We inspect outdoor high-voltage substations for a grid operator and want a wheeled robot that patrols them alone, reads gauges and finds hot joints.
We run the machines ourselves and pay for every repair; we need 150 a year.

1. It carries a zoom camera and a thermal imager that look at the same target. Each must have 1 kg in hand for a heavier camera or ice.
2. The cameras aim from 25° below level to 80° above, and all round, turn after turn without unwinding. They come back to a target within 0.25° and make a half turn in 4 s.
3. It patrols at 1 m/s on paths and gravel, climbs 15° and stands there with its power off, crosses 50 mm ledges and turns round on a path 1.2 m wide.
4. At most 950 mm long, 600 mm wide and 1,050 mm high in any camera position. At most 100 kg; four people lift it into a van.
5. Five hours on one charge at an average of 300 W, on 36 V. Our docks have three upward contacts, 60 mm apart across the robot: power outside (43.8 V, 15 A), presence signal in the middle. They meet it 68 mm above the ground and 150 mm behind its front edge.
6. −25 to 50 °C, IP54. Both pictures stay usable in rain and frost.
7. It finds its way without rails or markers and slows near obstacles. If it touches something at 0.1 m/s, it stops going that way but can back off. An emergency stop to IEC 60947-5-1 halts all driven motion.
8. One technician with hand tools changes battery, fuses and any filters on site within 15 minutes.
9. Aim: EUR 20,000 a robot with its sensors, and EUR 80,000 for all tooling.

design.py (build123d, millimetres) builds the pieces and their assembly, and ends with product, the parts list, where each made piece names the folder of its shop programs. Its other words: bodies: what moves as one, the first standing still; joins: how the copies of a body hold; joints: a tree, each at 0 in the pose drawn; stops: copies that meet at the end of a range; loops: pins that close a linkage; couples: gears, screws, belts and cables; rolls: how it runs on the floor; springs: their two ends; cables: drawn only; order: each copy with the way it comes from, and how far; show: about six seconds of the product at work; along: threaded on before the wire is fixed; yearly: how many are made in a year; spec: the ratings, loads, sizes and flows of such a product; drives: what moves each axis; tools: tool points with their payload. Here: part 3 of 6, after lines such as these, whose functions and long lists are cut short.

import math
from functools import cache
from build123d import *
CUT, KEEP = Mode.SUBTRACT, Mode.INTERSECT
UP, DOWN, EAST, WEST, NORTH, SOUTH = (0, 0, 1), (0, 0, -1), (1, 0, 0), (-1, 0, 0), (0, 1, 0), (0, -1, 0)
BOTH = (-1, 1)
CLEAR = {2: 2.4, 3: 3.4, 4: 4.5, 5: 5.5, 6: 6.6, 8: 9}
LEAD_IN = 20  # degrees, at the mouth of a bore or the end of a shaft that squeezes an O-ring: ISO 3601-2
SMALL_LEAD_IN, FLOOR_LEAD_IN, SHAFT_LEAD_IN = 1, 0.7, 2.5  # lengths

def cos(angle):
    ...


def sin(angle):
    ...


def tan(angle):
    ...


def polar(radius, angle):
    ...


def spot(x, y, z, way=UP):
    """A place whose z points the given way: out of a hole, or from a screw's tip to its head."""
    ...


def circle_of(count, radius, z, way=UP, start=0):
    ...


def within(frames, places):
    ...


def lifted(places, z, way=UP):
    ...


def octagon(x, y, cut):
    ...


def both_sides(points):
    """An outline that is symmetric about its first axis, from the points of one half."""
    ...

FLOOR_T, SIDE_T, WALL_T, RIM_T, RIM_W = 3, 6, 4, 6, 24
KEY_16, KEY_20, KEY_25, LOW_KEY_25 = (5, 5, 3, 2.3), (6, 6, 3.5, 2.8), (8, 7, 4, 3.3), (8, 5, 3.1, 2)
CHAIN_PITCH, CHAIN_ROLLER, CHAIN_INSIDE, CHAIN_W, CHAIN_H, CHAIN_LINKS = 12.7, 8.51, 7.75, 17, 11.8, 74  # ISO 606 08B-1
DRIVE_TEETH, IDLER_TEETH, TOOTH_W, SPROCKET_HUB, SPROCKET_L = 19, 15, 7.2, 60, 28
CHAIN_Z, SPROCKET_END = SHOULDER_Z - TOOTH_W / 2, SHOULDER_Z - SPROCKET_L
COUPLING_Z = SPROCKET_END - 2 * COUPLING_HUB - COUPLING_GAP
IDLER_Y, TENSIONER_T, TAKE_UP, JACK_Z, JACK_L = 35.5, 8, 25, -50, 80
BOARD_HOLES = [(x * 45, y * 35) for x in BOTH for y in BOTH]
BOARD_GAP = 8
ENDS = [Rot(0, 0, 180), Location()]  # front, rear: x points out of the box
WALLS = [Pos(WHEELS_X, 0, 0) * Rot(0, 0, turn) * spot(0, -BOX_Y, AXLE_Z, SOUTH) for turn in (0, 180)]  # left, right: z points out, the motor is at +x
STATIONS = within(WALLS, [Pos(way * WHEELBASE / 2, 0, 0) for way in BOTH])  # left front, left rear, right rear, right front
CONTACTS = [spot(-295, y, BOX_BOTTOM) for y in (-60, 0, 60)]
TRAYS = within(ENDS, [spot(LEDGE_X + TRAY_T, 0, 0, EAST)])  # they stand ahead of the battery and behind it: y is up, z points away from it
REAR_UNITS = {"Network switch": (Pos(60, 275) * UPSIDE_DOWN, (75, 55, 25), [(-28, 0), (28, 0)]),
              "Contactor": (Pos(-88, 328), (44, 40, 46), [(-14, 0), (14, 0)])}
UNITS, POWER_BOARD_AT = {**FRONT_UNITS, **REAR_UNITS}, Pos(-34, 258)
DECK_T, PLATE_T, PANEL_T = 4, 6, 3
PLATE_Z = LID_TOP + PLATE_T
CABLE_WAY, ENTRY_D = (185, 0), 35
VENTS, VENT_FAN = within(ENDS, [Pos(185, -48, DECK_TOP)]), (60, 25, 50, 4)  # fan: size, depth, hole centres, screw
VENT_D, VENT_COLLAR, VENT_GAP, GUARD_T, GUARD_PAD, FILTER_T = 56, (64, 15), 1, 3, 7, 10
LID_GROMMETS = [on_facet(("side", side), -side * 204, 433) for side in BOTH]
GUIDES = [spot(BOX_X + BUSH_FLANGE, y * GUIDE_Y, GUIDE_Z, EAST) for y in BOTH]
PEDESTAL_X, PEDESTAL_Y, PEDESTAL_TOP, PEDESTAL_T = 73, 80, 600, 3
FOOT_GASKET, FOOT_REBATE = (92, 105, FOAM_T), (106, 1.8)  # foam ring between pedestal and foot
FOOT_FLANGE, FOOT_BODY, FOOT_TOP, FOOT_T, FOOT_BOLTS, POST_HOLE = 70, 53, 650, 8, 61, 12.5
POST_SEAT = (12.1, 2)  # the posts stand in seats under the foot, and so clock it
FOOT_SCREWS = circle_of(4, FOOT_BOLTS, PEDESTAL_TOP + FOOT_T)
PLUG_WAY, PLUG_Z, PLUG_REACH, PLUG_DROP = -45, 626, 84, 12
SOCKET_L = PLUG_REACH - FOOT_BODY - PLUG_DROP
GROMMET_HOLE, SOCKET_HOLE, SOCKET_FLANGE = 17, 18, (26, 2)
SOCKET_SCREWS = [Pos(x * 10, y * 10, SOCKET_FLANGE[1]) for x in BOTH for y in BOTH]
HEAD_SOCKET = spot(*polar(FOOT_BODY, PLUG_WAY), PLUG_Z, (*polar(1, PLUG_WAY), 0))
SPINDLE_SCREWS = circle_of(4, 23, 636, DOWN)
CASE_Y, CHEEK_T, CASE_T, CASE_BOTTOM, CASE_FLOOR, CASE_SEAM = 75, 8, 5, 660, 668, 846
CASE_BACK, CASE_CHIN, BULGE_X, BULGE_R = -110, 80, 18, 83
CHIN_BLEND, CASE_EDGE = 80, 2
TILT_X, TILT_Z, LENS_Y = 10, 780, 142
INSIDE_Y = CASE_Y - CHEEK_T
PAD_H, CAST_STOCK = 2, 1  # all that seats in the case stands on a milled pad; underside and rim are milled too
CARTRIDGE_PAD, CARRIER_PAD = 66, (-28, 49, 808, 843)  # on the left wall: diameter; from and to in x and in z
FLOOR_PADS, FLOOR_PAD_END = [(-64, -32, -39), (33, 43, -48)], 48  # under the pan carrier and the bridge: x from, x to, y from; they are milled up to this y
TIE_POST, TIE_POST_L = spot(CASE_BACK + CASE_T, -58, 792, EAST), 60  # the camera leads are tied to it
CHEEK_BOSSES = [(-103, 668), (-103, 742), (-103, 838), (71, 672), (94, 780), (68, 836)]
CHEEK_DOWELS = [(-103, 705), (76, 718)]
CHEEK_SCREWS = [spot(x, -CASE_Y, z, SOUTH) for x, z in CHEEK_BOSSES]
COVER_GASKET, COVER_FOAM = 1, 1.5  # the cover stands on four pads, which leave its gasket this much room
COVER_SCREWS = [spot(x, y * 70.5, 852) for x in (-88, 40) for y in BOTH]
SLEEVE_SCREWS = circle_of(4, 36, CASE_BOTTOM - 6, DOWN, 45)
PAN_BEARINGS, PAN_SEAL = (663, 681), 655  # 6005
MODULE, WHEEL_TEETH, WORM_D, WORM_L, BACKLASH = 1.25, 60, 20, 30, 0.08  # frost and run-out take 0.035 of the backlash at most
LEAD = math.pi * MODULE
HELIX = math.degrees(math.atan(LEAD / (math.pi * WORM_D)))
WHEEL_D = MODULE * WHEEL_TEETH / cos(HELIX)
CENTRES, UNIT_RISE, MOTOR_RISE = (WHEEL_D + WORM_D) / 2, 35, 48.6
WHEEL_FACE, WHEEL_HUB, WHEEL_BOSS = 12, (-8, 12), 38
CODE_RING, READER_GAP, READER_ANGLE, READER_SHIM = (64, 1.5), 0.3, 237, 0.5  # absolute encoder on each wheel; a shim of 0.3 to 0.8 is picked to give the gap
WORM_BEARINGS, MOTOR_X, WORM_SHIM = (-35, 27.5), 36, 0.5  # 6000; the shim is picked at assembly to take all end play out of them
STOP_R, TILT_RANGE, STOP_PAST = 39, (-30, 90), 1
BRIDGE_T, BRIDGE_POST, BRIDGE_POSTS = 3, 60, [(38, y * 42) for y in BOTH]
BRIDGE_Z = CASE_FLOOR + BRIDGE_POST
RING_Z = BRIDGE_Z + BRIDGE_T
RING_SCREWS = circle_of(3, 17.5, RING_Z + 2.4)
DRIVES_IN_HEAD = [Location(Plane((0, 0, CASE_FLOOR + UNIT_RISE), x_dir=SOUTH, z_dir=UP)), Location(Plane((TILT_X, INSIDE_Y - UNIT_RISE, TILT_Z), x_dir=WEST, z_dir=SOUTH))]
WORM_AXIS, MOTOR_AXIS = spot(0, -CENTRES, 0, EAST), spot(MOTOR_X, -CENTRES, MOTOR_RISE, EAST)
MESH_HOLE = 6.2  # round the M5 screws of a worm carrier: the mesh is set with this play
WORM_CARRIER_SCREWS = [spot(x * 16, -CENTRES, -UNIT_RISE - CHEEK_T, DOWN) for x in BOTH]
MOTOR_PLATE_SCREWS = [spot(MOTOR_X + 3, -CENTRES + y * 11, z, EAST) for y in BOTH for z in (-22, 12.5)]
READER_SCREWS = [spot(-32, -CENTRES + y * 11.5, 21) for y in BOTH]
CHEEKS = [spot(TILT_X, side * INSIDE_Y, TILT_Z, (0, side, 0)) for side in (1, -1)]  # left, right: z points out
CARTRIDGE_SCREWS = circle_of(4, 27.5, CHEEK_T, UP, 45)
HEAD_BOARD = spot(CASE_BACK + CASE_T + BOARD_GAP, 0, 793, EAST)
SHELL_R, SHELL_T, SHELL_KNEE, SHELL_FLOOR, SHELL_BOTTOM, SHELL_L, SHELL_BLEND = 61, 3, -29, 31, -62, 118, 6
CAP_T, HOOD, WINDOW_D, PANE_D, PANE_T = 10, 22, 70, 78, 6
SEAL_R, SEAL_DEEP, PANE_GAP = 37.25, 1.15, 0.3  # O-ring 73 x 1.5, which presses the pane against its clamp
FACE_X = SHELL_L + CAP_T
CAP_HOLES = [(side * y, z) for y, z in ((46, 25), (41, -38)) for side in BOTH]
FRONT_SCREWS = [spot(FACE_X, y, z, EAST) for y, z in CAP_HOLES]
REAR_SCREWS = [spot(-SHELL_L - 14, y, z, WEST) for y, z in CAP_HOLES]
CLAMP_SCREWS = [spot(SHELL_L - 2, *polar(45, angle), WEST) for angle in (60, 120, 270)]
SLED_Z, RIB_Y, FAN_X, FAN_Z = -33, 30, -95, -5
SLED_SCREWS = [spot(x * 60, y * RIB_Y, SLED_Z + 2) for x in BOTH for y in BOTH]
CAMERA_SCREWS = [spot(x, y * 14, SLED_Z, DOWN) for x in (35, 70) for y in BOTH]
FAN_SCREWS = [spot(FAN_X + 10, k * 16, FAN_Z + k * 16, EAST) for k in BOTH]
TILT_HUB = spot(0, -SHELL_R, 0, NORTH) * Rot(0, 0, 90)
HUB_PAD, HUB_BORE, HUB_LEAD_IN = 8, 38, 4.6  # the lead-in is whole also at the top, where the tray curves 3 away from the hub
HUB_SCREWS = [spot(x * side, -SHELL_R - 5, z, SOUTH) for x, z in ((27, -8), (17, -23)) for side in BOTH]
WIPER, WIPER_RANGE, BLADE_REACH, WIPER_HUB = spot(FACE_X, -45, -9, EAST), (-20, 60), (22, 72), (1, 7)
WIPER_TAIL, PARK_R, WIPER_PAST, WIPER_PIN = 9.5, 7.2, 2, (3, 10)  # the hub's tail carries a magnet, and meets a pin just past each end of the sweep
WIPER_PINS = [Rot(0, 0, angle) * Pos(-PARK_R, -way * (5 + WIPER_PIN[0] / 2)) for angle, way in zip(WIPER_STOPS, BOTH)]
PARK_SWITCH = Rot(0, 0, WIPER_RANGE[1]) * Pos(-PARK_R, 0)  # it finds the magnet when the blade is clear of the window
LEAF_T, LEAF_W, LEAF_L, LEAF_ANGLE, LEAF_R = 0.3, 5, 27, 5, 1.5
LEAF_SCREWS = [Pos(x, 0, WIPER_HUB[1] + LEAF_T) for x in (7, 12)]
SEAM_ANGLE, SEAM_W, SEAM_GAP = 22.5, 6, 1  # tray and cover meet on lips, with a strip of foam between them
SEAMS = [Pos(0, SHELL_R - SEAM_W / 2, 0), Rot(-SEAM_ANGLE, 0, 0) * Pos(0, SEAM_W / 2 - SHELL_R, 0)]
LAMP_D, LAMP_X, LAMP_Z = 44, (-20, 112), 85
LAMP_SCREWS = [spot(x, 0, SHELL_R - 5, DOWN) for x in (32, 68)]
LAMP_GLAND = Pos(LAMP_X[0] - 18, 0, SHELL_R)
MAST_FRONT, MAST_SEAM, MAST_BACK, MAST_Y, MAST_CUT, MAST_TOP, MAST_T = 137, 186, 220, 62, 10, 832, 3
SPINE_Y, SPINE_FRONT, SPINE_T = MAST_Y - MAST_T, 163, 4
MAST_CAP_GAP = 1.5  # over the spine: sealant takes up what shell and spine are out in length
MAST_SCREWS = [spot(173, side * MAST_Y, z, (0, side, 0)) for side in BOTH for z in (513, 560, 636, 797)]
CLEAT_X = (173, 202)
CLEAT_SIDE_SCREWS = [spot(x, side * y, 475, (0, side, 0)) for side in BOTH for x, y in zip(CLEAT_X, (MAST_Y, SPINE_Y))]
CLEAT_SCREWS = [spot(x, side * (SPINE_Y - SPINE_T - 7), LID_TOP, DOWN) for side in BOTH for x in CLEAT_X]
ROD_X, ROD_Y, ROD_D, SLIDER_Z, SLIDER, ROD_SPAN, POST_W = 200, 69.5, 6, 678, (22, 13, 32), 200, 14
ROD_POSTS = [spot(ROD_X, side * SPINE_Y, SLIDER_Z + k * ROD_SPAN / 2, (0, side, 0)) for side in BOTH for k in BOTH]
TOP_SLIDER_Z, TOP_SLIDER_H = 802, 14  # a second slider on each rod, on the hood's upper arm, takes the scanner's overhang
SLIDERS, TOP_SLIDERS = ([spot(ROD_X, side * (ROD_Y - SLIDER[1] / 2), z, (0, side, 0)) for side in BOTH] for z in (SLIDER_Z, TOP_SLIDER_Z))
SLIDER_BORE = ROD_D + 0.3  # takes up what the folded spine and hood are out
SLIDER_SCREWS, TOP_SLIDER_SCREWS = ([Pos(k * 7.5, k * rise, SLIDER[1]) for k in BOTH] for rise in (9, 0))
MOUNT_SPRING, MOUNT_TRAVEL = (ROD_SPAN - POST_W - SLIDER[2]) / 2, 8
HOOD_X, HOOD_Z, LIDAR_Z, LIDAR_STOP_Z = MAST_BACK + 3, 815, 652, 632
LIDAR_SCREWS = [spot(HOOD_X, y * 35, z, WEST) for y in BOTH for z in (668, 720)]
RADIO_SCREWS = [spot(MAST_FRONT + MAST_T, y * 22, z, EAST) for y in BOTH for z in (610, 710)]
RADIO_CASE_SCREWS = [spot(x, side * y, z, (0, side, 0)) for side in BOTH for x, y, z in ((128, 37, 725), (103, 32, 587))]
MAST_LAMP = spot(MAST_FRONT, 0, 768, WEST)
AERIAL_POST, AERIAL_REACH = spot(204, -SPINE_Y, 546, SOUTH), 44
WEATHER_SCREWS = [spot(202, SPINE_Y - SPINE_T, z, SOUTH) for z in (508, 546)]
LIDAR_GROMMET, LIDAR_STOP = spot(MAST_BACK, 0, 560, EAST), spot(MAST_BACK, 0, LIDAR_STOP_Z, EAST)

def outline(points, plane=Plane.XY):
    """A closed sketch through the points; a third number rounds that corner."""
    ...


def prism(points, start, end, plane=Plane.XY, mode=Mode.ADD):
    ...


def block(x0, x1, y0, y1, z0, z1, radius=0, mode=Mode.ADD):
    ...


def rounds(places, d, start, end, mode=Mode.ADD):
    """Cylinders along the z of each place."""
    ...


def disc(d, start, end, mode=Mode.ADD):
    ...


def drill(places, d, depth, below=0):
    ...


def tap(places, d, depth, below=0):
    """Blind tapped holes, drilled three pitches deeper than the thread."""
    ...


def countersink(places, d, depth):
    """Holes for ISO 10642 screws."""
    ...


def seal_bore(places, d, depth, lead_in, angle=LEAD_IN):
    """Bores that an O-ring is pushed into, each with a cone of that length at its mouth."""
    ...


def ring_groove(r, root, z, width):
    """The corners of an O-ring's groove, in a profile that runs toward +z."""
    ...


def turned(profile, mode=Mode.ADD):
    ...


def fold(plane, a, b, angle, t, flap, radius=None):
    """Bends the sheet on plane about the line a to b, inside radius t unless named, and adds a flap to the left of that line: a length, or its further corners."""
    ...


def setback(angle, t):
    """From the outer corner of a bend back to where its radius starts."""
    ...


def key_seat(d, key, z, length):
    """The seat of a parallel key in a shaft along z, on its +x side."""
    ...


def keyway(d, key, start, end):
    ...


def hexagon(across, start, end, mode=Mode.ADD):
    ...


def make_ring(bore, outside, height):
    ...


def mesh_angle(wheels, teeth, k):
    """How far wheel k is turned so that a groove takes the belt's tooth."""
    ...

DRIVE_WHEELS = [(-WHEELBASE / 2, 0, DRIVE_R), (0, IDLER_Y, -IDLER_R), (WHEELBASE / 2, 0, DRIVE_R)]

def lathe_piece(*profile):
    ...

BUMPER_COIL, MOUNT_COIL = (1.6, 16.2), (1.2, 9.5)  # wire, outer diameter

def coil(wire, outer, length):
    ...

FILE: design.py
def make_head_foot():
    def eight(half, radius):
        return [(x, y, radius) for x, y in octagon(half, half, half * (1 - tan(22.5)))]

    rib = [(FOOT_BODY, 11.5, 5.2), (FOOT_BODY + 12, 11.5, 1.9), (FOOT_BODY + 12, 15.5, 1.9), (FOOT_BODY, 15.5, 5.2)]
    side = [(x, -y, r) for x, y, r in rib[::-1]] + rib
    ribbed = [(x * cos(turn) - y * sin(turn), x * sin(turn) + y * cos(turn), r) for turn in (0, 90, 180, 270) for x, y, r in side + eight(FOOT_BODY, 3)[1:3]]
    with BuildPart() as foot:
        prism(eight(FOOT_FLANGE, 20), PEDESTAL_TOP, PEDESTAL_TOP + FOOT_T)
        prism(ribbed, PEDESTAL_TOP + FOOT_T, PEDESTAL_TOP + 28)
        prism(eight(FOOT_BODY, 3), PEDESTAL_TOP + 28, FOOT_TOP)
        disc(92, PEDESTAL_TOP, 636, CUT)
        drill([spot(0, 0, PEDESTAL_TOP, DOWN)], *FOOT_REBATE)
        disc(60, FOOT_TOP - 8, FOOT_TOP, CUT)  # the spindle's pilot
        disc(20, 636, FOOT_TOP, CUT)
        drill(SPINDLE_SCREWS, CLEAR[5], 6)
        drill(FOOT_SCREWS, CLEAR[6], FOOT_T)
        drill(circle_of(4, FOOT_BOLTS, PEDESTAL_TOP, DOWN), *POST_SEAT)
        drill([HEAD_SOCKET], SOCKET_HOLE, 10)
        tap(within([HEAD_SOCKET], SOCKET_SCREWS), 3, 5, SOCKET_FLANGE[1])
    return foot.part


def make_foot_gasket():
    return make_ring(*FOOT_GASKET)


def make_head_socket():
    """The slip ring's leads are drawn out through its hole in the foot and soldered to it outside; it is then screwed on without being turned."""
    side, thick = SOCKET_FLANGE
    with BuildPart() as socket:
        block(-side / 2, side / 2, -side / 2, side / 2, 0, thick, 3)
        turned([(0, -9), (8, -9), (8, 0), (8.5, 0), (8.5, SOCKET_L, 0.5), (0, SOCKET_L)])
        disc(7.2, -9, SOCKET_L, CUT)
        drill(SOCKET_SCREWS, CLEAR[3], thick)
    return socket.part


def make_head_plug():
    with BuildPart() as plug:
        with BuildSketch(Plane.XY.offset(SOCKET_L)):
            Circle(7.5)
        revolve(axis=Axis((0, -PLUG_DROP, SOCKET_L), EAST), revolution_arc=90)
    return plug.part


# ---------------------------------------------------------------- head case: x looks ahead, y to the left
# Cheek, sleeve, cartridges and the screws through the case are set in sealant, which is not drawn
def case_profile(wall=0, floor=CASE_BOTTOM):
    """The side view of the case with its cover, or with a wall the room inside."""
    r, back, chin, top = BULGE_R - wall, CASE_BACK + wall, CASE_CHIN - wall, TILT_Z + BULGE_R - wall
    on_bulge = lambda angle: (BULGE_X + r * cos(angle), TILT_Z + r * sin(angle))
    with BuildSketch(Plane.XZ) as profile:
        with BuildLine():
            Polyline((back, CASE_SEAM + 2), (back, floor), (chin - 9, floor), (chin, floor + 9), (chin, 703 + wall / 6), on_bulge(-19))
            ThreePointArc(on_bulge(-19), on_bulge(30), on_bulge(90))
            Line(on_bulge(90), (back + 15 - wall, top))
            RadiusArc((back + 15 - wall, top), (back, CASE_SEAM + 2), wall - 15)
        make_face()
        fillet(profile.vertices().sort_by_distance((chin, 703, 0))[0], CHIN_BLEND + wall)
    return profile.sketch


def across_case(sketch, y0, y1, mode=Mode.ADD):
    extrude(sketch.moved(Pos(0, y0, 0)), amount=y1 - y0, dir=NORTH, mode=mode)


def case_body():
    """Case, cheek and cover as one, with the edges of both sides rounded."""
    with BuildPart() as body:
        across_case(case_profile(), -CASE_Y, CASE_Y)
        fillet(body.edges().group_by(Axis.Y)[0] + body.edges().group_by(Axis.Y)[-1], CASE_EDGE)
    return body.part


def case_room(sketch, y0, y1):
    with BuildPart() as room:
        across_case(sketch, y0, y1)
        fillet(room.edges().group_by(Axis.Y)[0] + room.edges().group_by(Axis.Y)[-1], 0.8)
    return room.part


def case_casting(stock=0):
    """The left cheek with the front, floor and back; it is open to the right and on top. As cast it has stock on underside, rim and pads."""
    rim, wall, floor = -INSIDE_Y - stock, INSIDE_Y + PAD_H, CASE_FLOOR - PAD_H
    with BuildPart() as case:
        add(case_body())
        block(-200, 200, -100, rim, 0, 900, mode=CUT)
        block(CASE_BACK, CASE_CHIN - 9, rim, CASE_Y - CASE_EDGE, CASE_BOTTOM - stock, floor)
        add(case_room(case_profile(CASE_T, floor), -CASE_Y, wall), mode=CUT)
        rounds([spot(x, 0, z, NORTH) for x, z in CHEEK_BOSSES + CHEEK_DOWELS], 10, rim, wall)
        with Locations(CHEEKS[0] * Pos(0, 0, (PAD_H - stock) / 2)):
            Cone(CARTRIDGE_PAD / 2 - stock, CARTRIDGE_PAD / 2 + PAD_H, PAD_H + stock)
        x0, x1, z0, z1 = (size + way * PAD_H for size, way in zip(CARRIER_PAD, 2 * BOTH))
        extrude(outline([(x0, z0), (x1, z0), (x1, z1), (x0, z1)], Plane.XZ.offset(-wall)), amount=PAD_H + stock, taper=45)
        block(COVER_SCREWS[1].position.X - 5, COVER_SCREWS[1].position.X + 5, INSIDE_Y, wall, CASE_SEAM - 14, CASE_SEAM)
        for x0, x1, start in FLOOR_PADS:
            for y0, y1, more in ((start, FLOOR_PAD_END, stock), (FLOOR_PAD_END, wall, CAST_STOCK)):
                prism([(x0 - PAD_H, floor), (x1 + PAD_H, floor), (x1 - more, CASE_FLOOR + more), (x0 + more, CASE_FLOOR + more)], -y1, -y0, Plane.XZ)
        block(-200, 200, -100, 100, CASE_SEAM, 900, mode=CUT)
    return case.part


def cheek_holes(k):
    drill([CHEEKS[k]], 46, CHEEK_T, -CHEEK_T)
    countersink(within([CHEEKS[k]], CARTRIDGE_SCREWS), 3, CHEEK_T)
    tap([p for p in COVER_SCREWS if p.position.Y * BOTH[k] < 0], 3, 8, 852 - CASE_SEAM)


def make_head_case():
    with BuildPart() as case:
        add(case_casting())
        cheek_holes(0)
        disc(58, CASE_BOTTOM, CASE_FLOOR, CUT)  # pilot of the pan sleeve
        drill(SLEEVE_SCREWS, 5, CHEEK_T, 6)
        drill(within(DRIVES_IN_HEAD, WORM_CARRIER_SCREWS), MESH_HOLE, CHEEK_T)
        countersink([spot(x, y, CASE_BOTTOM, DOWN) for x, y in BRIDGE_POSTS], 4, CHEEK_T)
        drill([HEAD_BOARD * Pos(x, y, -BOARD_GAP) for x, y in BOARD_HOLES], CLEAR[3], CASE_T)
        drill([TIE_POST], CLEAR[3], CASE_T)
        tap(CHEEK_SCREWS, 4, 10, CHEEK_T)
        drill([spot(x, -INSIDE_Y, z, SOUTH) for x, z in CHEEK_DOWELS], 3.98, 8)
    return case.part


STOP_GROOVE, STOP_ENDS = 6.4, (90 + TILT_RANGE[0] - STOP_PAST, 90 + TILT_RANGE[1] + STOP_PAST)


def make_head_cheek():
    with BuildPart() as cheek:
        add(case_body())
        block(-200, 200, -100, -INSIDE_Y, 0, CASE_SEAM, mode=KEEP)
        cheek_holes(1)
        countersink(CHEEK_SCREWS, 4, CHEEK_T)
        drill([spot(CHEEK_DOWELS[0][0], -CASE_Y, CHEEK_DOWELS[0][1], SOUTH)], 4.03, CHEEK_T)
        with BuildSketch(Plane.XZ.offset(CASE_Y)):  # the second dowel lies in a slot
            with Locations(CHEEK_DOWELS[1]):
                SlotOverall(5.2, 4.06)
        extrude(amount=-CHEEK_T, mode=CUT)
        with BuildSketch(Plane.XZ.offset(CASE_Y)):  # the ends of this groove are the hard stops of the tilt axis
            with Locations((TILT_X, TILT_Z)):
                SlotArc(Edge.make_circle(STOP_R, start_angle=STOP_ENDS[0], end_angle=STOP_ENDS[1]), STOP_GROOVE)
        extrude(amount=-4.5, mode=CUT)
    return cheek.part


def cover_casting():
    with BuildPart() as cover:
        add(case_body())
        add(case_room(case_profile(4), 1 - INSIDE_Y, INSIDE_Y - 1), mode=CUT)
        block(-200, 200, -100, 100, 0, CASE_SEAM + COVER_GASKET, mode=CUT)
        rounds([Pos(p.position.X, p.position.Y, CASE_SEAM) for p in COVER_SCREWS], 5.5, 0, COVER_GASKET)
        drill(COVER_SCREWS, 6.2, 20, -20)
    return cover.part


def make_head_cover():
    with BuildPart() as cover:
        add(cover_casting())
        drill(COVER_SCREWS, CLEAR[3], 10)
    return cover.part


def make_cover_gasket():
    front = BULGE_X + math.sqrt(BULGE_R ** 2 - (CASE_SEAM + COVER_GASKET - TILT_Z) ** 2)
    with BuildPart() as gasket:
        block(CASE_BACK, front, -CASE_Y, CASE_Y, CASE_SEAM, CASE_SEAM + COVER_FOAM)
        block(CASE_BACK + CASE_T, front - 6, 2 - INSIDE_Y, INSIDE_Y - 2, CASE_SEAM, CASE_SEAM + COVER_FOAM, 3, CUT)
        drill(COVER_SCREWS, 5.6, 10)
    return gasket.part


# ---------------------------------------------------------------- pan and tilt mechanism
SPINDLE = [(7, 642, 0.5), (29.98, 642, 0.5), (29.98, FOOT_TOP, 0.5), (15, FOOT_TOP), (15, PAN_BEARINGS[0], 0.7), (12.5, PAN_BEARINGS[0]), (12.5, 711.5), (10.8, 711.5), (10.8, 714.5),
           (12, 714.5), (12, 723, 1), (7, 723, 0.5)]
RING_SEAT = 23.49  # 47 N7, for the 6005 bearings
SLEEVE = [(RING_SEAT, 654, 0.5), (43, 654, 0.5), (43, CASE_BOTTOM), (28.98, CASE_BOTTOM), (28.98, 694, 0.8), (RING_SEAT, 694, 0.5),
          (RING_SEAT, PAN_BEARINGS[1]), (21, PAN_BEARINGS[1]), (21, PAN_BEARINGS[0] + 12), (RING_SEAT, PAN_BEARINGS[0] + 12)]
CARTRIDGE = [(RING_SEAT, -13, 0.4), (31.5, -13, 0.5), (31.5, 0), (22.98, 0), (22.98, CHEEK_T, 0.5), (15, CHEEK_T), (15, 7), (20, 7), (20, -1, 0.4), (RING_SEAT, -1)]
TILT_SHIM, END_PLAY = 0.5, 0.1
SHAFT_END, COLLAR = LENS_Y - SHELL_R + 23.5, (13 - INSIDE_Y + END_PLAY + TILT_SHIM, INSIDE_Y - UNIT_RISE - WHEEL_HUB[1])
SHAFT_TIP = 12.5 - SHAFT_LEAD_IN * tan(LEAD_IN)
TILT_SHAFT = [(7, -SHAFT_END, 0.8), (SHAFT_TIP, -SHAFT_END), (12.5, SHAFT_LEAD_IN - SHAFT_END), (12.5, COLLAR[0]), (15, COLLAR[0]),
              (15, COLLAR[1]), (12.5, COLLAR[1]), (12.5, SHAFT_END - SHAFT_LEAD_IN), (SHAFT_TIP, SHAFT_END), (7, SHAFT_END, 0.8)]
SPINDLE_KEY, SHAFT_KEY, END_KEY, HEAD_KEY_L, SHAFT_OUTLET = CASE_FLOOR + UNIT_RISE + 2.8, INSIDE_Y - UNIT_RISE - 2, LENS_Y - SHELL_R + 14, 18, -35
OUTLET, OUTLET_BUSH = spot(*polar(15, 135), SHAFT_OUTLET, (*polar(1, 135), 0)), (10, 12, 8)  # the camera leads leave the shaft here, through a plastic bush
# The seats at the ends of spindle and shaft run out, so that their keys go in after wheel and hubs: key, middle, length
SPINDLE_SEAT = (KEY_25, SPINDLE_KEY + HEAD_KEY_L / 2, 2 * HEAD_KEY_L)
SHAFT_SEATS = [(LOW_KEY_25, -END_KEY - 3, HEAD_KEY_L + 6), (KEY_25, SHAFT_KEY, HEAD_KEY_L), (LOW_KEY_25, END_KEY + 3, HEAD_KEY_L + 6)]
# The leads are threaded with bare crimp contacts, and get their plug shells afterwards. A slit rubber insert in each end of the shaft grips them: place and diameter of each
SHAFT_WAYS, LEAD_GRIP = {"supply": (3.2, 0, 3.5), "data": (-3.2, 0, 3), "lamp": (0, 4, 2.8), "wiper": (0, -4, 1.8)}, (14.4, 10)
SHAFT_SEAL_Z, BOSS_SEAL_Z = -0.9, 6.2  # the groove of the shaft's O-ring is deeper than the keyway, and so shuts it
TILT_HUB_FORM = [(12.52, -5, 0.5), (44, -5, 0.5), (44, 0, 0.5), (18.95, 0), *ring_groove(18.95, 17.85, BOSS_SEAL_Z, 2), (18.95, 24, 0.8), (12.52, 24, 0.5),
                 *ring_groove(12.52, 15.8, SHAFT_SEAL_Z, 5.2)[::-1]]
HUB_SET_SCREW = spot(18.5, -SHELL_R + 19, 0, EAST)

WORM = [(0, WORM_BEARINGS[0]), (5, WORM_BEARINGS[0], 0.5), (5, -27), (6.75, -27), (6.75, -WORM_L / 2), (WORM_D / 2 + MODULE, -WORM_L / 2), (WORM_D / 2 + MODULE, WORM_L / 2), (6.75, WORM_L / 2),
        (6.75, WORM_BEARINGS[1]), (5, WORM_BEARINGS[1]), (5, 40, 0.5), (3.99, 40), (3.99, 58, 0.5), (0, 58)]
WORM_ROOT = WORM_D / 2 - 1.25 * MODULE
WORM_GAP = LEAD / 2 - 2.5 * MODULE * tan(20) + 0.01  # the groove's width at its root
WHEEL_SET_SCREW = spot(*polar(18.5, -60), 9, (*polar(1, -60), 0))
# The outer rings of the pan bearings sit against the sleeve's shoulder, and the pan nut clamps wheel, spacers and both inner rings.
# The spacer between these is lapped 0.03 shorter than their gap with all play pressed out, which preloads the pair; it grows with heat as the shoulder does.
# Both worm sets are packed with a synthetic gear grease for -40 to 120 C.
# The tilt wheel takes its place from the left bearing, on the wall that carries worm and reader; the shim at the right bearing is picked to give the end play.
PAN_SPACER, BEARING_SPACER, TILT_SPACER = ([(12.55, 0), (15.5, 0), (15.5, length), (12.55, length)] for length in (2, 6, 14))
PAN_NUT, PAN_NUT_LOCK = [(12, 0), (20, 0, 0.5), (20, 7, 0.5), (12, 7)], spot(*polar(20, -60), 3.5, (*polar(1, -60), 0))


def make_pan_spindle():
    with BuildPart() as spindle:
        turned(SPINDLE)
        key_seat(25, *SPINDLE_SEAT)
        drill(SPINDLE_SCREWS, 5, 8, 6)
    return spindle.part


def make_pan_sleeve():
    with BuildPart() as sleeve:
        turned(SLEEVE)
        drill(SLEEVE_SCREWS, CLEAR[5], 6)
    return sleeve.part


def make_pan_spacer():
    return lathe_piece(*PAN_SPACER)


def make_bearing_spacer():
    return lathe_piece(*BEARING_SPACER)


def make_tilt_spacer():
    return lathe_piece(*TILT_SPACER)


def make_pan_nut():
    with BuildPart() as nut:
        turned(PAN_NUT)
        drill(circle_of(2, 16, 7), 3, 7)  # for a face spanner
        drill([PAN_NUT_LOCK], 4, 9)
    return nut.part


def make_tilt_cartridge():
    with BuildPart() as cartridge:
        turned(CARTRIDGE)
        tap(CARTRIDGE_SCREWS, 3, 9, CHEEK_T)
    return cartridge.part


def make_tilt_shaft():
    with BuildPart() as shaft:
        turned(TILT_SHAFT)
        for seat in SHAFT_SEATS:
            key_seat(25, *seat)
        drill([OUTLET], OUTLET_BUSH[1], 15)
    return shaft.part


def make_tilt_hub():
    with BuildPart() as hub:  # its keyway is at the housing's underside
        turned(TILT_HUB_FORM)
        keyway(25, LOW_KEY_25, -5, 24)
        countersink([TILT_HUB.inverse() * p for p in HUB_SCREWS], 4, 5)
        drill([TILT_HUB.inverse() * HUB_SET_SCREW], 5, 10, -0.45)
        drill([Pos(-STOP_R, 0, 0)], 4.98, 5)
    return hub.part


def make_worm():
    tip, half = WORM_D / 2 + MODULE + 0.2, WORM_GAP / 2
    wide, turns = half + (tip - WORM_ROOT) * tan(20), math.ceil(WORM_L / 2 / LEAD) + 1
    groove = Solid.sweep(outline([(WORM_ROOT, -half), (tip, -wide), (tip, wide), (WORM_ROOT, half)], Plane.XZ).face(), Wire([Edge.make_helix(LEAD, LEAD, WORM_D / 2)]), is_frenet=True)
    with BuildPart() as worm:
        turned(WORM)
        for k in range(-turns, turns):
            add(groove.moved(Pos(0, 0, k * LEAD)), mode=CUT)
    return worm.part


def make_worm_wheel():
    """A stock wheel, throated to the worm."""
    # The flanks are drawn as helices, without the hollow that the hob gives them
    r, pressure = WHEEL_D / 2, math.atan(tan(20) / cos(HELIX))
    involute = lambda angle: math.tan(angle) - angle
    half = lambda radius: math.degrees(math.pi / 2 / WHEEL_TEETH - BACKLASH / 2 / r + involute(pressure) - involute(math.acos(r * math.cos(pressure) / radius)))
    twist, radii = math.degrees(WHEEL_FACE * tan(HELIX) / r), (r - 1.25 * MODULE, r, r + 1.5 * MODULE)
    with BuildSketch(Plane.XY.offset(-WHEEL_FACE / 2)) as teeth:
        with BuildLine():
            for k in range(WHEEL_TEETH):
                middle = k * 360 / WHEEL_TEETH - twist / 2
                rising, falling = ([polar(radius, middle + way * half(radius)) for radius in radii] for way in BOTH)
                ThreePointArc(*rising)
                Line(rising[2], falling[2])
                ThreePointArc(*falling[::-1])
                Line(falling[0], polar(radii[0], middle + 360 / WHEEL_TEETH - half(radii[0])))
        make_face()
    with BuildPart() as wheel:
        add(Solid.extrude_linear_with_rotation(teeth.sketch.face(), (0, 0, 0), (0, 0, WHEEL_FACE), twist))
        Torus(CENTRES, WORM_D / 2 - MODULE, mode=CUT)
        with BuildSketch(Plane.XZ):  # the roots follow the worm too
            Rectangle(r - 0.2, WHEEL_FACE, align=(Align.MIN, Align.CENTER))
            with Locations((CENTRES, 0)):
                Circle(WORM_D / 2 + 1.2 * MODULE, mode=CUT)
        revolve(axis=Axis.Z)
        turned([(0, WHEEL_HUB[0]), (WHEEL_BOSS / 2, WHEEL_HUB[0], 0.5), (WHEEL_BOSS / 2, WHEEL_HUB[1], 0.5), (0, WHEEL_HUB[1])])
        disc(25.02, *WHEEL_HUB, CUT)  # H7
        keyway(25, KEY_25, *WHEEL_HUB)
        drill([WHEEL_SET_SCREW], 4, 8, -0.5)
    return wheel.part


def make_worm_carrier():
    with BuildPart() as carrier:
        prism([(-37, -UNIT_RISE), (MOTOR_X, -UNIT_RISE), (MOTOR_X, 17), (26, 17), (26, -25), (-27, -25), (-27, 17), (-37, 17)], CENTRES - 15.5, CENTRES + 15.5, Plane.XZ)
        rounds([WORM_AXIS], 26, WORM_BEARINGS[0], MOTOR_X, CUT)
        rounds([WORM_AXIS], 20, -37, MOTOR_X, CUT)
        drill(WORM_CARRIER_SCREWS, 5, 10, CHEEK_T)
        drill(MOTOR_PLATE_SCREWS[1::2], 3, 10, 3)
        tap(MOTOR_PLATE_SCREWS[::2], 3, 6, 3)
        tap(READER_SCREWS, 3, 5, 4)
    return carrier.part


def make_motor_plate():
    with BuildPart() as plate:
        with BuildSketch(Plane.YZ.offset(MOTOR_X)):
            with Locations((-CENTRES, 0)):
                add(outline([(p[1], p[0], p[2]) for p in both_sides([(-28, 15.5, 3), (18, 15.5, 3), (26, 21.5, 3), (MOTOR_RISE + 22, 21.5, 4)])]))
                Circle(10, mode=CUT)
            with Locations((-CENTRES, MOTOR_RISE)):  # slots let the motor tighten its belt
                SlotOverall(24.4, 22.4, rotation=90, mode=CUT)
                with GridLocations(31, 31, 2, 2):
                    SlotOverall(5.4, CLEAR[3], rotation=90, mode=CUT)
        extrude(amount=3)
        drill(MOTOR_PLATE_SCREWS, CLEAR[3], 3)
    return plate.part


def make_stepper():
    with BuildPart() as motor:
        for start, end, cut in ((-48, -39, 4.5), (-39, -8, 6), (-8, 0, 4.5)):
            prism(octagon(21.15, 21.15, cut), start, end)
        disc(22, 0, 2)
        disc(5.2, -7, 2, CUT)
        drill([Pos(x * 15.5, y * 15.5, 0) for x in BOTH for y in BOTH], 3, 4.5)
    return motor.part


def make_stepper_shaft():
    return lathe_piece((0, -6.8), (2.5, -6.8), (2.5, 24, 0.3), (0, 24))


def make_encoder_reader():
    """Its head hangs over the code ring on the wheel."""
    arm = Plane(Rot(0, 0, READER_ANGLE))
    with BuildPart() as reader:
        block(-37, -27, -CENTRES - 15.5, -CENTRES + 15.5, 17 + READER_SHIM, 21)
        prism([(24, -3.5), (50, -3.5), (50, 3.5), (24, 3.5)], 17 + READER_SHIM, 21, arm)
        prism([(24, -5), (33, -5), (33, 5), (24, 5)], WHEEL_FACE / 2 + CODE_RING[1] + READER_GAP, 21, arm)
        drill(READER_SCREWS, CLEAR[3], 4)
    return reader.part


def make_reader_shim():
    with BuildPart() as shim:
        block(-37, -27, -CENTRES - 15.5, -CENTRES + 15.5, 17, 17 + READER_SHIM, 1)
        drill(READER_SCREWS, CLEAR[3], 4)
    return shim.part


def make_lead_grip(count):
    d, length = LEAD_GRIP
    with BuildPart() as grip:  # its axis is y
        rounds([spot(0, 0, 0, NORTH)], d, -length / 2, length / 2)
        for x, z, lead in list(SHAFT_WAYS.values())[:count]:
            drill([spot(x, length / 2, z, NORTH)], lead, length)
    return grip.part


def make_ring_bridge():
    with BuildPart() as bridge:
        prism(both_sides([(46, 50, 7), (30, 50, 7), (-23, 20, 12)]), BRIDGE_Z, RING_Z)
        disc(15, BRIDGE_Z, RING_Z, CUT)
        drill([Pos(x, y, RING_Z) for x, y in BRIDGE_POSTS], CLEAR[4], BRIDGE_T)
        drill(RING_SCREWS, 3, BRIDGE_T, 2.4)
    return bridge.part


def make_slip_ring_stator():
    with BuildPart() as stator:
        turned([(0, RING_Z + 2), (4.1, RING_Z + 2), (4.1, RING_Z), (22, RING_Z), (22, RING_Z + 2.4), (11, RING_Z + 2.4), (11, RING_Z + 24, 1), (0, RING_Z + 24)])
        drill(RING_SCREWS, CLEAR[3], 2.4)
    return stator.part


def make_slip_ring_rotor():
    return lathe_piece((0, RING_Z - 9.6), (3.9, RING_Z - 9.6, 0.3), (3.9, RING_Z + 1.8), (0, RING_Z + 1.8))


def make_slip_ring_sleeve():
    """It holds the rotor to the spindle's bore, and takes up what the two are out of line."""
    return lathe_piece((3.75, 716), (7.25, 716, 0.6), (7.25, BRIDGE_Z - 0.5), (3.75, BRIDGE_Z - 0.5))


# ---------------------------------------------------------------- camera housings: x along the lens, the head case at -y
# Caps and lamp are screwed down on a film of sealant, which is not drawn
def shell_section(wall=0):
    r, bottom = SHELL_R - wall, SHELL_BOTTOM + wall
    knee, floor = SHELL_KNEE + 0.39 * wall, SHELL_FLOOR - 0.44 * wall
    with BuildSketch(Plane.YZ) as section:
        with BuildLine():
            Polyline((-r, 0), (-r, knee), (-floor, bottom), (floor, bottom), (r, knee), (r, 0))
            ThreePointArc((r, 0), (0, r), (-r, 0))
        make_face()
        fillet([corner for corner in section.vertices() if corner.Y < -1], SHELL_BLEND - wall)
    return section.sketch


def along_lens(sketch, x0, x1, mode=Mode.ADD):
    extrude(sketch.moved(Pos(x0, 0, 0)), amount=x1 - x0, dir=EAST, mode=mode)


def shell_extrusion(cover):
    """The tray or the cover as extruded: they part level with the lens outside, and higher up on the side of the hub; each has two screw ribs."""
    with BuildPart() as shell:
        along_lens(shell_section(), -SHELL_L, SHELL_L)
        along_lens(shell_section(SHELL_T), -SHELL_L, SHELL_L, CUT)
        with BuildSketch(Plane.YZ) as ribs:
            for y, z in CAP_HOLES:  # screw ribs
                with Locations(Location((y, z), math.degrees(math.atan2(z, y)))):
                    with Locations((5, 0)):
                        SlotOverall(18, 8)
            with Locations(*[(side * RIB_Y, SLED_Z) for side in BOTH]):  # rails for the sled
                Rectangle(6, 30, align=(Align.CENTER, Align.MAX))
            add(outline([(-SHELL_R, -36), (HUB_PAD - SHELL_R, -36), (HUB_PAD - SHELL_R, 21), (-SHELL_R, 24)]))  # pad for the hub
            add(outline([(-9, SHELL_R - 5), (9, SHELL_R - 5), (9, SHELL_R), (-9, SHELL_R)]))  # pad for the lamp
        extrude(ribs.sketch, amount=SHELL_L, both=True)
        with Locations(*lifted(SEAMS, SEAM_GAP / 2)):
            Box(2 * SHELL_L, SEAM_W, SEAM_GAP + 4)
            Box(2 * SHELL_L, 3 * SEAM_W, SEAM_GAP, mode=CUT)
        along_lens(shell_section(), -SHELL_L, SHELL_L, KEEP)
        prism([(0, 0), (80, 0), (80, 80), (-80, 80), (-80, 80 * tan(SEAM_ANGLE))], -SHELL_L, SHELL_L, Plane.YZ, KEEP if cover else CUT)
        tap([spot(way * SHELL_L, y, z, (way, 0, 0)) for way in BOTH for y, z in CAP_HOLES], 4, 12)
    return shell.part


def make_housing_tray():
    with BuildPart() as tray:
        add(shell_extrusion(False))
        seal_bore(lifted([TILT_HUB], 0, DOWN), HUB_BORE, 14, HUB_LEAD_IN)
        drill(HUB_SCREWS, 4, HUB_PAD, 5)
        tap(SLED_SCREWS, 3, 8, 2)
    return tray.part


def make_seam_gasket():
    with BuildPart() as gasket:
        block(-SHELL_L, SHELL_L, -SEAM_W / 2, SEAM_W / 2, 0, COVER_FOAM)
    return gasket.part


def make_thermal_cover():
    return shell_extrusion(True)


def make_zoom_cover():
    with BuildPart() as cover:
        add(shell_extrusion(True))
        drill([Rot(0, 0, 180) * p for p in LAMP_SCREWS], CLEAR[4], 6)
        drill([Rot(0, 0, 180) * LAMP_GLAND], 8, 6)
    return cover.part


def front_cap_casting():
    with BuildPart() as cap:
        along_lens(shell_section(), SHELL_L, FACE_X + HOOD)
        along_lens(shell_section(SHELL_T), FACE_X, FACE_X + HOOD, CUT)
        fillet(cap.edges().filter_by_position(Axis.X, FACE_X - 0.01, FACE_X + 0.01), 0.6)
        prism([(FACE_X, SHELL_KNEE), (FACE_X + 3, SHELL_KNEE), (FACE_X + HOOD, SHELL_R), (200, SHELL_R), (200, -70), (FACE_X, -70)], -70, 70, Plane.XZ, CUT)
    return cap.part


def front_cap(wiper):
    with BuildPart() as cap:
        add(front_cap_casting())
        drill([spot(FACE_X, 0, 0, EAST)], WINDOW_D, CAP_T)
        drill([spot(SHELL_L, 0, 0, WEST)], PANE_D + 0.4, PANE_T + PANE_GAP)
        add(spot(SHELL_L + PANE_T, 0, 0, EAST) * make_ring(2 * SEAL_R - 2, 2 * SEAL_R + 2, SEAL_DEEP), mode=CUT)
        countersink(FRONT_SCREWS, 4, CAP_T)
        tap(CLAMP_SCREWS, 3, 5.5, 2)
        if wiper:
            drill([WIPER], 8, CAP_T)
            drill([WIPER * PARK_SWITCH], 4.1, CAP_T)
            drill(within([WIPER], WIPER_PINS), WIPER_PIN[0] - 0.02, WIPER_PIN[1] / 2)
    return cap.part


def make_thermal_front_cap():
    return front_cap(False)


def make_zoom_front_cap():
    return front_cap(True)


def make_rear_cap():
    with BuildPart() as cap:
        along_lens(shell_section(), -SHELL_L - 8, -SHELL_L)
        along_lens(shell_section(3), -SHELL_L - 14, -SHELL_L - 8)
        drill([spot(-SHELL_L, 0, 0, EAST)], 90, 10)
        countersink(REAR_SCREWS, 4, 14)
    return cap.part


def make_window_clamp():
    with BuildPart() as clamp:
        with BuildSketch(Plane.YZ.offset(SHELL_L - 2)):
            Circle(41)
            with Locations(*[(p.position.Y, p.position.Z) for p in CLAMP_SCREWS]):
                Circle(6)
            Circle(WINDOW_D / 2, mode=CUT)
        extrude(amount=2)
        drill(CLAMP_SCREWS, CLEAR[3], 2)
    return clamp.part


THERMAL_BEZEL = [(23.1, 0), (PANE_D / 2, 0, 0.3), (PANE_D / 2, PANE_T, 0.3), (21, PANE_T, 0.8), (21, 4), (23.1, 4)]


def make_thermal_bezel():
    return lathe_piece(*THERMAL_BEZEL)


def make_pane(d, t):
    return lathe_piece((0, 0), (d / 2, 0, 0.3), (d / 2, t, 0.3), (0, t))


def make_glass_window():
    """Its step brings the face flush with the cap's, for the wiper."""
    return lathe_piece((0, 0), (PANE_D / 2, 0, 0.3), (PANE_D / 2, PANE_T, 0.3), (WINDOW_D / 2 - 0.3, PANE_T), (WINDOW_D / 2 - 0.3, CAP_T, 0.2), (0, CAP_T))


def make_sled():
    base, bend = Plane.XY.offset(SLED_Z), FAN_X + 2
    with BuildPart() as sled:
        prism(both_sides([(108, 35, 4), (bend + 8, 35, 4), (bend + 8, 23), (bend, 23)]), 0, 2, base)
        fold(base, (bend, -23), (bend, 23), 90, 2, FAN_Z + 21 - SLED_Z - 4)
        drill([spot(FAN_X, 0, FAN_Z, EAST)], 36, 2)
        drill(FAN_SCREWS, CLEAR[3], 2, 10)
        drill(SLED_SCREWS + CAMERA_SCREWS, CLEAR[3], 2)
    return sled.part


def make_camera(start, half, top, barrel):
    with BuildPart() as camera:
        block(start, 84, -half, half, SLED_Z + 2, top, 2)
        rounds([spot(0, 0, 0, EAST)], barrel, 84, 114)
        drill([spot(114, 0, 0, EAST)], barrel - 8, 3)
        drill(CAMERA_SCREWS, 3, 6, 2)
    return camera.part


def make_fan(size, depth, centres, screw):
    half, hub, throat = size / 2, size / 4 + 0.5, size / 2 - 1.3
    with BuildPart() as fan:
        block(-half, half, -half, half, 0, depth, 3)
        disc(2 * throat, 0, depth, CUT)
        disc(2 * hub, 0, depth - 1)
        with Locations((0, 0, 1)):
            with PolarLocations((hub + throat) / 2, 3):
                Box(throat - hub + 1.8, 2.5, 2)
        with Locations((0, 0, 0.55 * depth)):
            with PolarLocations((hub + throat) / 2 - 0.9, 7):
                Box(throat - hub - 0.4, 0.175 * size, 0.8, rotation=(35, 0, 0))
        drill([Pos(x * centres / 2, y * centres / 2, depth) for x in BOTH for y in BOTH], screw + 0.5, depth)
    return fan.part


def make_pad(length, width, height):
    with BuildPart() as pad:
        block(-length / 2, length / 2, -width / 2, width / 2, 0, height, 3)
    return pad.part


def make_wiper_motor():
    """Its threaded nose is the sealed bush in the front cap; z = 0 is the cap's face."""
    return lathe_piece((0, -62), (8, -62, 1), (8, -13), (4.7, -13), (4.7, -CAP_T), (4, -CAP_T), (4, 0), (1.55, 0), (1.55, -12), (0, -12))


def make_wiper_shaft():
    return lathe_piece((0, -11.8), (1.5, -11.8), (1.5, 7, 0.2), (0, 7))


def make_wiper_hub():
    with BuildPart() as hub:
        block(-WIPER_TAIL, 15, -5, 5, *WIPER_HUB)
        rounds([Pos(-PARK_R, 0)], 2.1, *WIPER_HUB, CUT)
        disc(3.02, *WIPER_HUB, CUT)
        drill([spot(0, -5, 4, SOUTH)], 3, 5)
        drill(LEAF_SCREWS, 2, 6, LEAF_T)
    return hub.part


def make_wiper_arm():
    """A leaf spring, which carries the blade at its middle."""
    root, half = Plane.XY.offset(WIPER_HUB[1]), LEAF_W / 2
    with BuildPart() as arm:
        prism(both_sides([(17, half), (15.5, half), (14, 4), (4, 4, 1)]), 0, LEAF_T, root)
        slope = fold(root, (17, half), (17, -half), -LEAF_ANGLE, LEAF_T, LEAF_L, LEAF_R)
        fold(slope, (0, LEAF_L), (LEAF_W, LEAF_L), LEAF_ANGLE, LEAF_T, 6, LEAF_R)
        drill(LEAF_SCREWS, CLEAR[2], LEAF_T)
    return arm.part


BLADE_TOP = WIPER_HUB[1] - LEAF_L * sin(LEAF_ANGLE) - (2 * LEAF_R + LEAF_T) * (1 - cos(LEAF_ANGLE))
WIPER_BLADE = [(BLADE_TOP, 2), (2.4, 2), (2.4, 0.2), (1.8, 0.2), (1.8, 0.9), (0.8, 0.25), (-0.1, 0.25)]  # height, half width: back, neck and lip


def make_wiper_blade():
    with BuildPart() as blade:
        prism([(y, z) for z, y in both_sides(WIPER_BLADE)], *BLADE_REACH, Plane.YZ)
    return blade.part


def make_lamp():
    axis = [spot(0, 0, LAMP_Z, EAST)]
    with BuildPart() as lamp:
        rounds(axis, LAMP_D, *LAMP_X)
        fillet(lamp.edges().group_by(Axis.X)[0], 5)
        for x in (LAMP_X[0] + 12, LAMP_X[1] - 14):
            rounds(axis, LAMP_D + 1.6, x, x + 2)
        with Locations(spot(sum(LAMP_X) / 2, 0, LAMP_Z, EAST)):  # cooling ribs
            with PolarLocations(LAMP_D / 2, 24):
                Box(3, 2.4, LAMP_X[1] - LAMP_X[0] - 32, mode=CUT)
        block(22, 78, -9, 9, 55, LAMP_Z - 15, 4)
        rounds([spot(0, 0, 0, EAST)], 2 * SHELL_R, 0, 100, CUT)
        rounds(axis, LAMP_D - 8, LAMP_X[1] - 5, LAMP_X[1], CUT)
        drill(LAMP_SCREWS, 4, 14)
    return lamp.part


def make_lamp_gland():
    with BuildPart() as gland:
        hexagon(11, 0, 7)
        turned([(0, -5), (4, -5), (4, 0), (5, 0), (5, 12, 2), (0, 12)])
        disc(3, -5, 12, CUT)
    return gland.part


def make_lamp_lens():
    with BuildPart() as lens:
        disc(LAMP_D - 8, 0, 2)
        rounds(circle_of(6, 11.5, 0) + [Location()], 9, 2, 3.5)
    return lens.part


# ---------------------------------------------------------------- mast
def make_mast_shell():
    t, front, back = MAST_T, Plane.YZ.offset(MAST_FRONT), setback(45, MAST_T)
    half, low, high = MAST_Y - MAST_CUT - back, PLATE_Z, MAST_TOP - MAST_T
    with BuildPart() as shell:
        prism([(-half, low), (half, low), (half, high), (-half, high)], 0, t, front)
        for a, b in (((half, high), (half, low)), ((-half, low), (-half, high))):
            slant = MAST_CUT / cos(45) - 2 * back
            facet = fold(front, a, b, 45, t, slant)
            fold(facet, (0, slant), (high - low, slant), 45, t, MAST_SEAM - MAST_FRONT - MAST_CUT - back)
        drill(MAST_SCREWS + CLEAT_SIDE_SCREWS[::2] + RADIO_SCREWS, CLEAR[4], t)
        drill([MAST_LAMP], 8.2, t)
        drill([spot(MAST_FRONT, 0, 660, WEST)], 14, t)  # for the radio's lead
    return shell.part


def make_mast_cap():
    with BuildPart() as cap:
        prism(both_sides([(MAST_BACK, SPINE_Y, 6), (MAST_SEAM, SPINE_Y), (MAST_SEAM, MAST_Y), (MAST_FRONT + MAST_CUT, MAST_Y, 6), (MAST_FRONT, MAST_Y - MAST_CUT, 6)]), MAST_TOP - MAST_T, MAST_TOP)
    return cap.part


def make_mast_spine():
    """The cap beds on its top edge in sealant; inside the shell its flanges are cut back for the cap's weld."""
    t, back = SPINE_T, Plane.YZ.offset(MAST_BACK - SPINE_T)
    half, low, high = SPINE_Y - 2 * t, PLATE_Z, MAST_TOP - MAST_T - MAST_CAP_GAP
    flap, bare = (MAST_BACK - 2 * t - x for x in (SPINE_FRONT, MAST_SEAM - 3))
    with BuildPart() as spine:
        prism([(-half, low), (half, low), (half, high), (-half, high)], 0, t, back)
        for a, b in (((half, high), (half, low)), ((-half, low), (-half, high))):
            edge = [(abs(z - a[1]), out) for z, out in ((low, flap), (high - 4, flap), (high - 4, bare), (high, bare))]
            fold(back, a, b, -90, t, edge if a[1] == high else edge[::-1])
        drill(MAST_SCREWS, 4, t, MAST_T)
        drill(CLEAT_SIDE_SCREWS + WEATHER_SCREWS, CLEAR[4], 2 * t)
        drill(ROD_POSTS + [AERIAL_POST, LIDAR_STOP], CLEAR[5], t)
        drill([LIDAR_GROMMET], 12, t)
        drill([spot(202, SPINE_Y, 527, NORTH)], 9, t)  # for the weather sensor's lead
    return spine.part


def make_mast_cleat():
    with BuildPart() as cleat:  # at the mast's +y side; the other is turned end for end
        block(CLEAT_X[0] - 8, CLEAT_X[1] + 8, SPINE_Y - SPINE_T - 14, SPINE_Y - SPINE_T, PLATE_Z, PLATE_Z + 30)
        tap(CLEAT_SCREWS[2:], 6, 12, PLATE_T)
        drill(CLEAT_SIDE_SCREWS[2:], 4, 22)
    return cleat.part


def make_rod_post():
    with BuildPart() as part:
        block(-POST_W / 2, POST_W / 2, -POST_W / 2, POST_W / 2, 0, 20)
        disc(5, 0, 20, CUT)
        drill([spot(0, POST_W / 2, ROD_Y - SPINE_Y, NORTH)], ROD_D + 0.1, POST_W)
    return part.part


def make_aerial_post():
    with BuildPart() as part:
        block(-POST_W / 2, POST_W / 2, -POST_W / 2, POST_W / 2, 0, AERIAL_REACH + 8)
        tap([spot(0, 0, 0, DOWN)], 5, 10)
        drill([spot(0, POST_W / 2, AERIAL_REACH, NORTH)], CLEAR[6], POST_W)
    return part.part


def make_guide_rod():
    with BuildPart() as rod:
        disc(ROD_D, -ROD_SPAN / 2 - 9, TOP_SLIDER_Z - SLIDER_Z + TOP_SLIDER_H / 2 + MOUNT_TRAVEL + 2)
    return rod.part


def slider(height, screws):
    length, thick, _ = SLIDER
    with BuildPart() as part:
        block(-length / 2, length / 2, -height / 2, height / 2, 0, thick)
        drill([spot(0, height / 2, thick / 2, NORTH)], SLIDER_BORE, height)
        drill(screws, CLEAR[3], thick)
    return part.part


def make_slider():
    return slider(SLIDER[2], SLIDER_SCREWS)


def make_top_slider():
    return slider(TOP_SLIDER_H, TOP_SLIDER_SCREWS)


def make_mount_spring():
    return coil(*MOUNT_COIL, MOUNT_SPRING)


def make_lidar_hood():
    """Carriage and weather hood in one: a back plate, a roof, and an arm to each slider."""
    t, back = MAST_T, Plane.YZ.offset(HOOD_X)
    half, low, high = ROD_Y - SLIDER[1] / 2 - 2 * t, LIDAR_STOP_Z - 22, HOOD_Z - t
    with BuildPart() as hood:
        prism([(-20, low, 5), (20, low, 5), (half, LIDAR_Z - 6), (half, high), (-half, high), (-half, LIDAR_Z - 6)], 0, t, back)
        fold(back, (-half, high), (half, high), 90, t, [(2 * half, 103, half - 1), (0, 103, half - 1)])
        for side in BOTH:
            for z, height in ((SLIDER_Z, SLIDER[2]), (TOP_SLIDER_Z, TOP_SLIDER_H)):
                fold(back, (side * half, z + side * height / 2), (side * half, z - side * height / 2), -90, t, HOOD_X - t - ROD_X + SLIDER[0] / 2 + 1)
        drill(within(SLIDERS, SLIDER_SCREWS) + within(TOP_SLIDERS, TOP_SLIDER_SCREWS), 3, t, SLIDER[1])
        drill(LIDAR_SCREWS, CLEAR[4], t)
        with BuildSketch(back):  # this slot and a screw's head end the travel
            with Locations((0, LIDAR_STOP_Z)):
                SlotOverall(8.5 + 2 * MOUNT_TRAVEL, 10, rotation=90)
        extrude(amount=t, mode=CUT)
    return hood.part


LIDAR_BACK = HOOD_X + MAST_T
LIDAR_AXIS = Pos(LIDAR_BACK + 54, 0, LIDAR_Z)


def make_lidar_body():
    with BuildPart() as body:
        prism(both_sides([(LIDAR_BACK + 105, 51, 44), (LIDAR_BACK, 51, 3)]), LIDAR_Z, LIDAR_Z + 82)
        chamfer(body.edges().group_by(Axis.Z)[0], 2)
        drill(LIDAR_SCREWS, 4, 8, MAST_T)
    return body.part


def make_lidar_head():
    with BuildPart() as head:
        turned([(0, 82), (49, 82), (49, 95, 2), (44, 97), (36, 138), (48, 142), (48, 160, 3), (0, 160)])
        block(-53, -30, -30, 30, 82, 160, 3)
    return head.part


def make_radio():
    with BuildPart() as radio:
        block(91, MAST_FRONT, -32, 32, 578, 722, 5)
        block(86, MAST_FRONT, -37, 37, 716, 736, 5)
        block(88, MAST_FRONT, -35, 35, 598, 620, 5)
        drill(RADIO_SCREWS, 4, 8, MAST_T)
        drill(RADIO_CASE_SCREWS, 3, 7)
    return radio.part


def make_mast_lamp():
    return lathe_piece((0, -18), (4, -18), (4, 0), (6, 0), (6, 6, 2.5), (0, 6))


def make_aerial():
    return lathe_piece((0, -POST_W - 8), (3, -POST_W - 8), (3, 0), (40, 0), (40, 2), (7, 2), (7, 14, 1), (4, 14), (3, 120, 1), (0, 120))


def make_aerial_plug():
    return lathe_piece((0, -18), (4, -18), (8, -13), (8, 0, 2), (3, 0), (3, -10), (0, -10))


def make_weather_sensor():
    with BuildPart() as sensor:
        block(190, 242, SPINE_Y, SPINE_Y + 42, 496, 562, 4)
        rounds([Pos(226, SPINE_Y + 26, 0)], 16, 562, 578)
        rounds([Pos(226, SPINE_Y + 26, 0)], 6, 578, 606)
        drill(WEATHER_SCREWS, 4, 8, SPINE_T)
    return sensor.part


# ---------------------------------------------------------------- where each copy stands
def axle_turn(k, wanted):
    """The turn nearest to the wanted one at which the sprocket of the wall's axle k takes the chain's rollers."""
    step, meshed = 360 / DRIVE_TEETH, mesh_angle(DRIVE_WHEELS, CHAIN_LINKS, 2 * k)
    return Rot(0, 0, meshed + step * round((wanted - meshed) / step))


ORIGIN = [Location()]
AXLES = [station * axle_turn(k % 2, (25, 20)[k % 2]) for k, station in enumerate(STATIONS)]
LUGS = [contact * Pos(0, 0, FLOOR_T + 9.2) * Rot(0, 0, turn) for contact, turn in zip(CONTACTS, (90, 90, 0))]
PLATE_ENTRIES, COWL_GROMMETS, FILTERS = within(ENDS, [Pos(*CABLE_WAY, PLATE_Z)]), within(ENDS, LID_GROMMETS), lifted(VENTS, VENT_COLLAR[1] + VENT_GAP)
IDLERS = within(WALLS, [Pos(0, IDLER_Y, 0)])
BUSHES = within(ENDS, GUIDES)
POWER_BOARD = TRAYS[1] * POWER_BOARD_AT * Pos(0, 0, BOARD_GAP)
UNIT_AT = {name: TRAYS[name in REAR_UNITS] * place for name, (place, _, _) in UNITS.items()}

SPROCKETS, AXLE_HUBS, MOTOR_HUBS = lifted(AXLES, CHAIN_Z), lifted(AXLES[1::2], SPROCKET_END, DOWN), lifted(AXLES[1::2], COUPLING_Z)
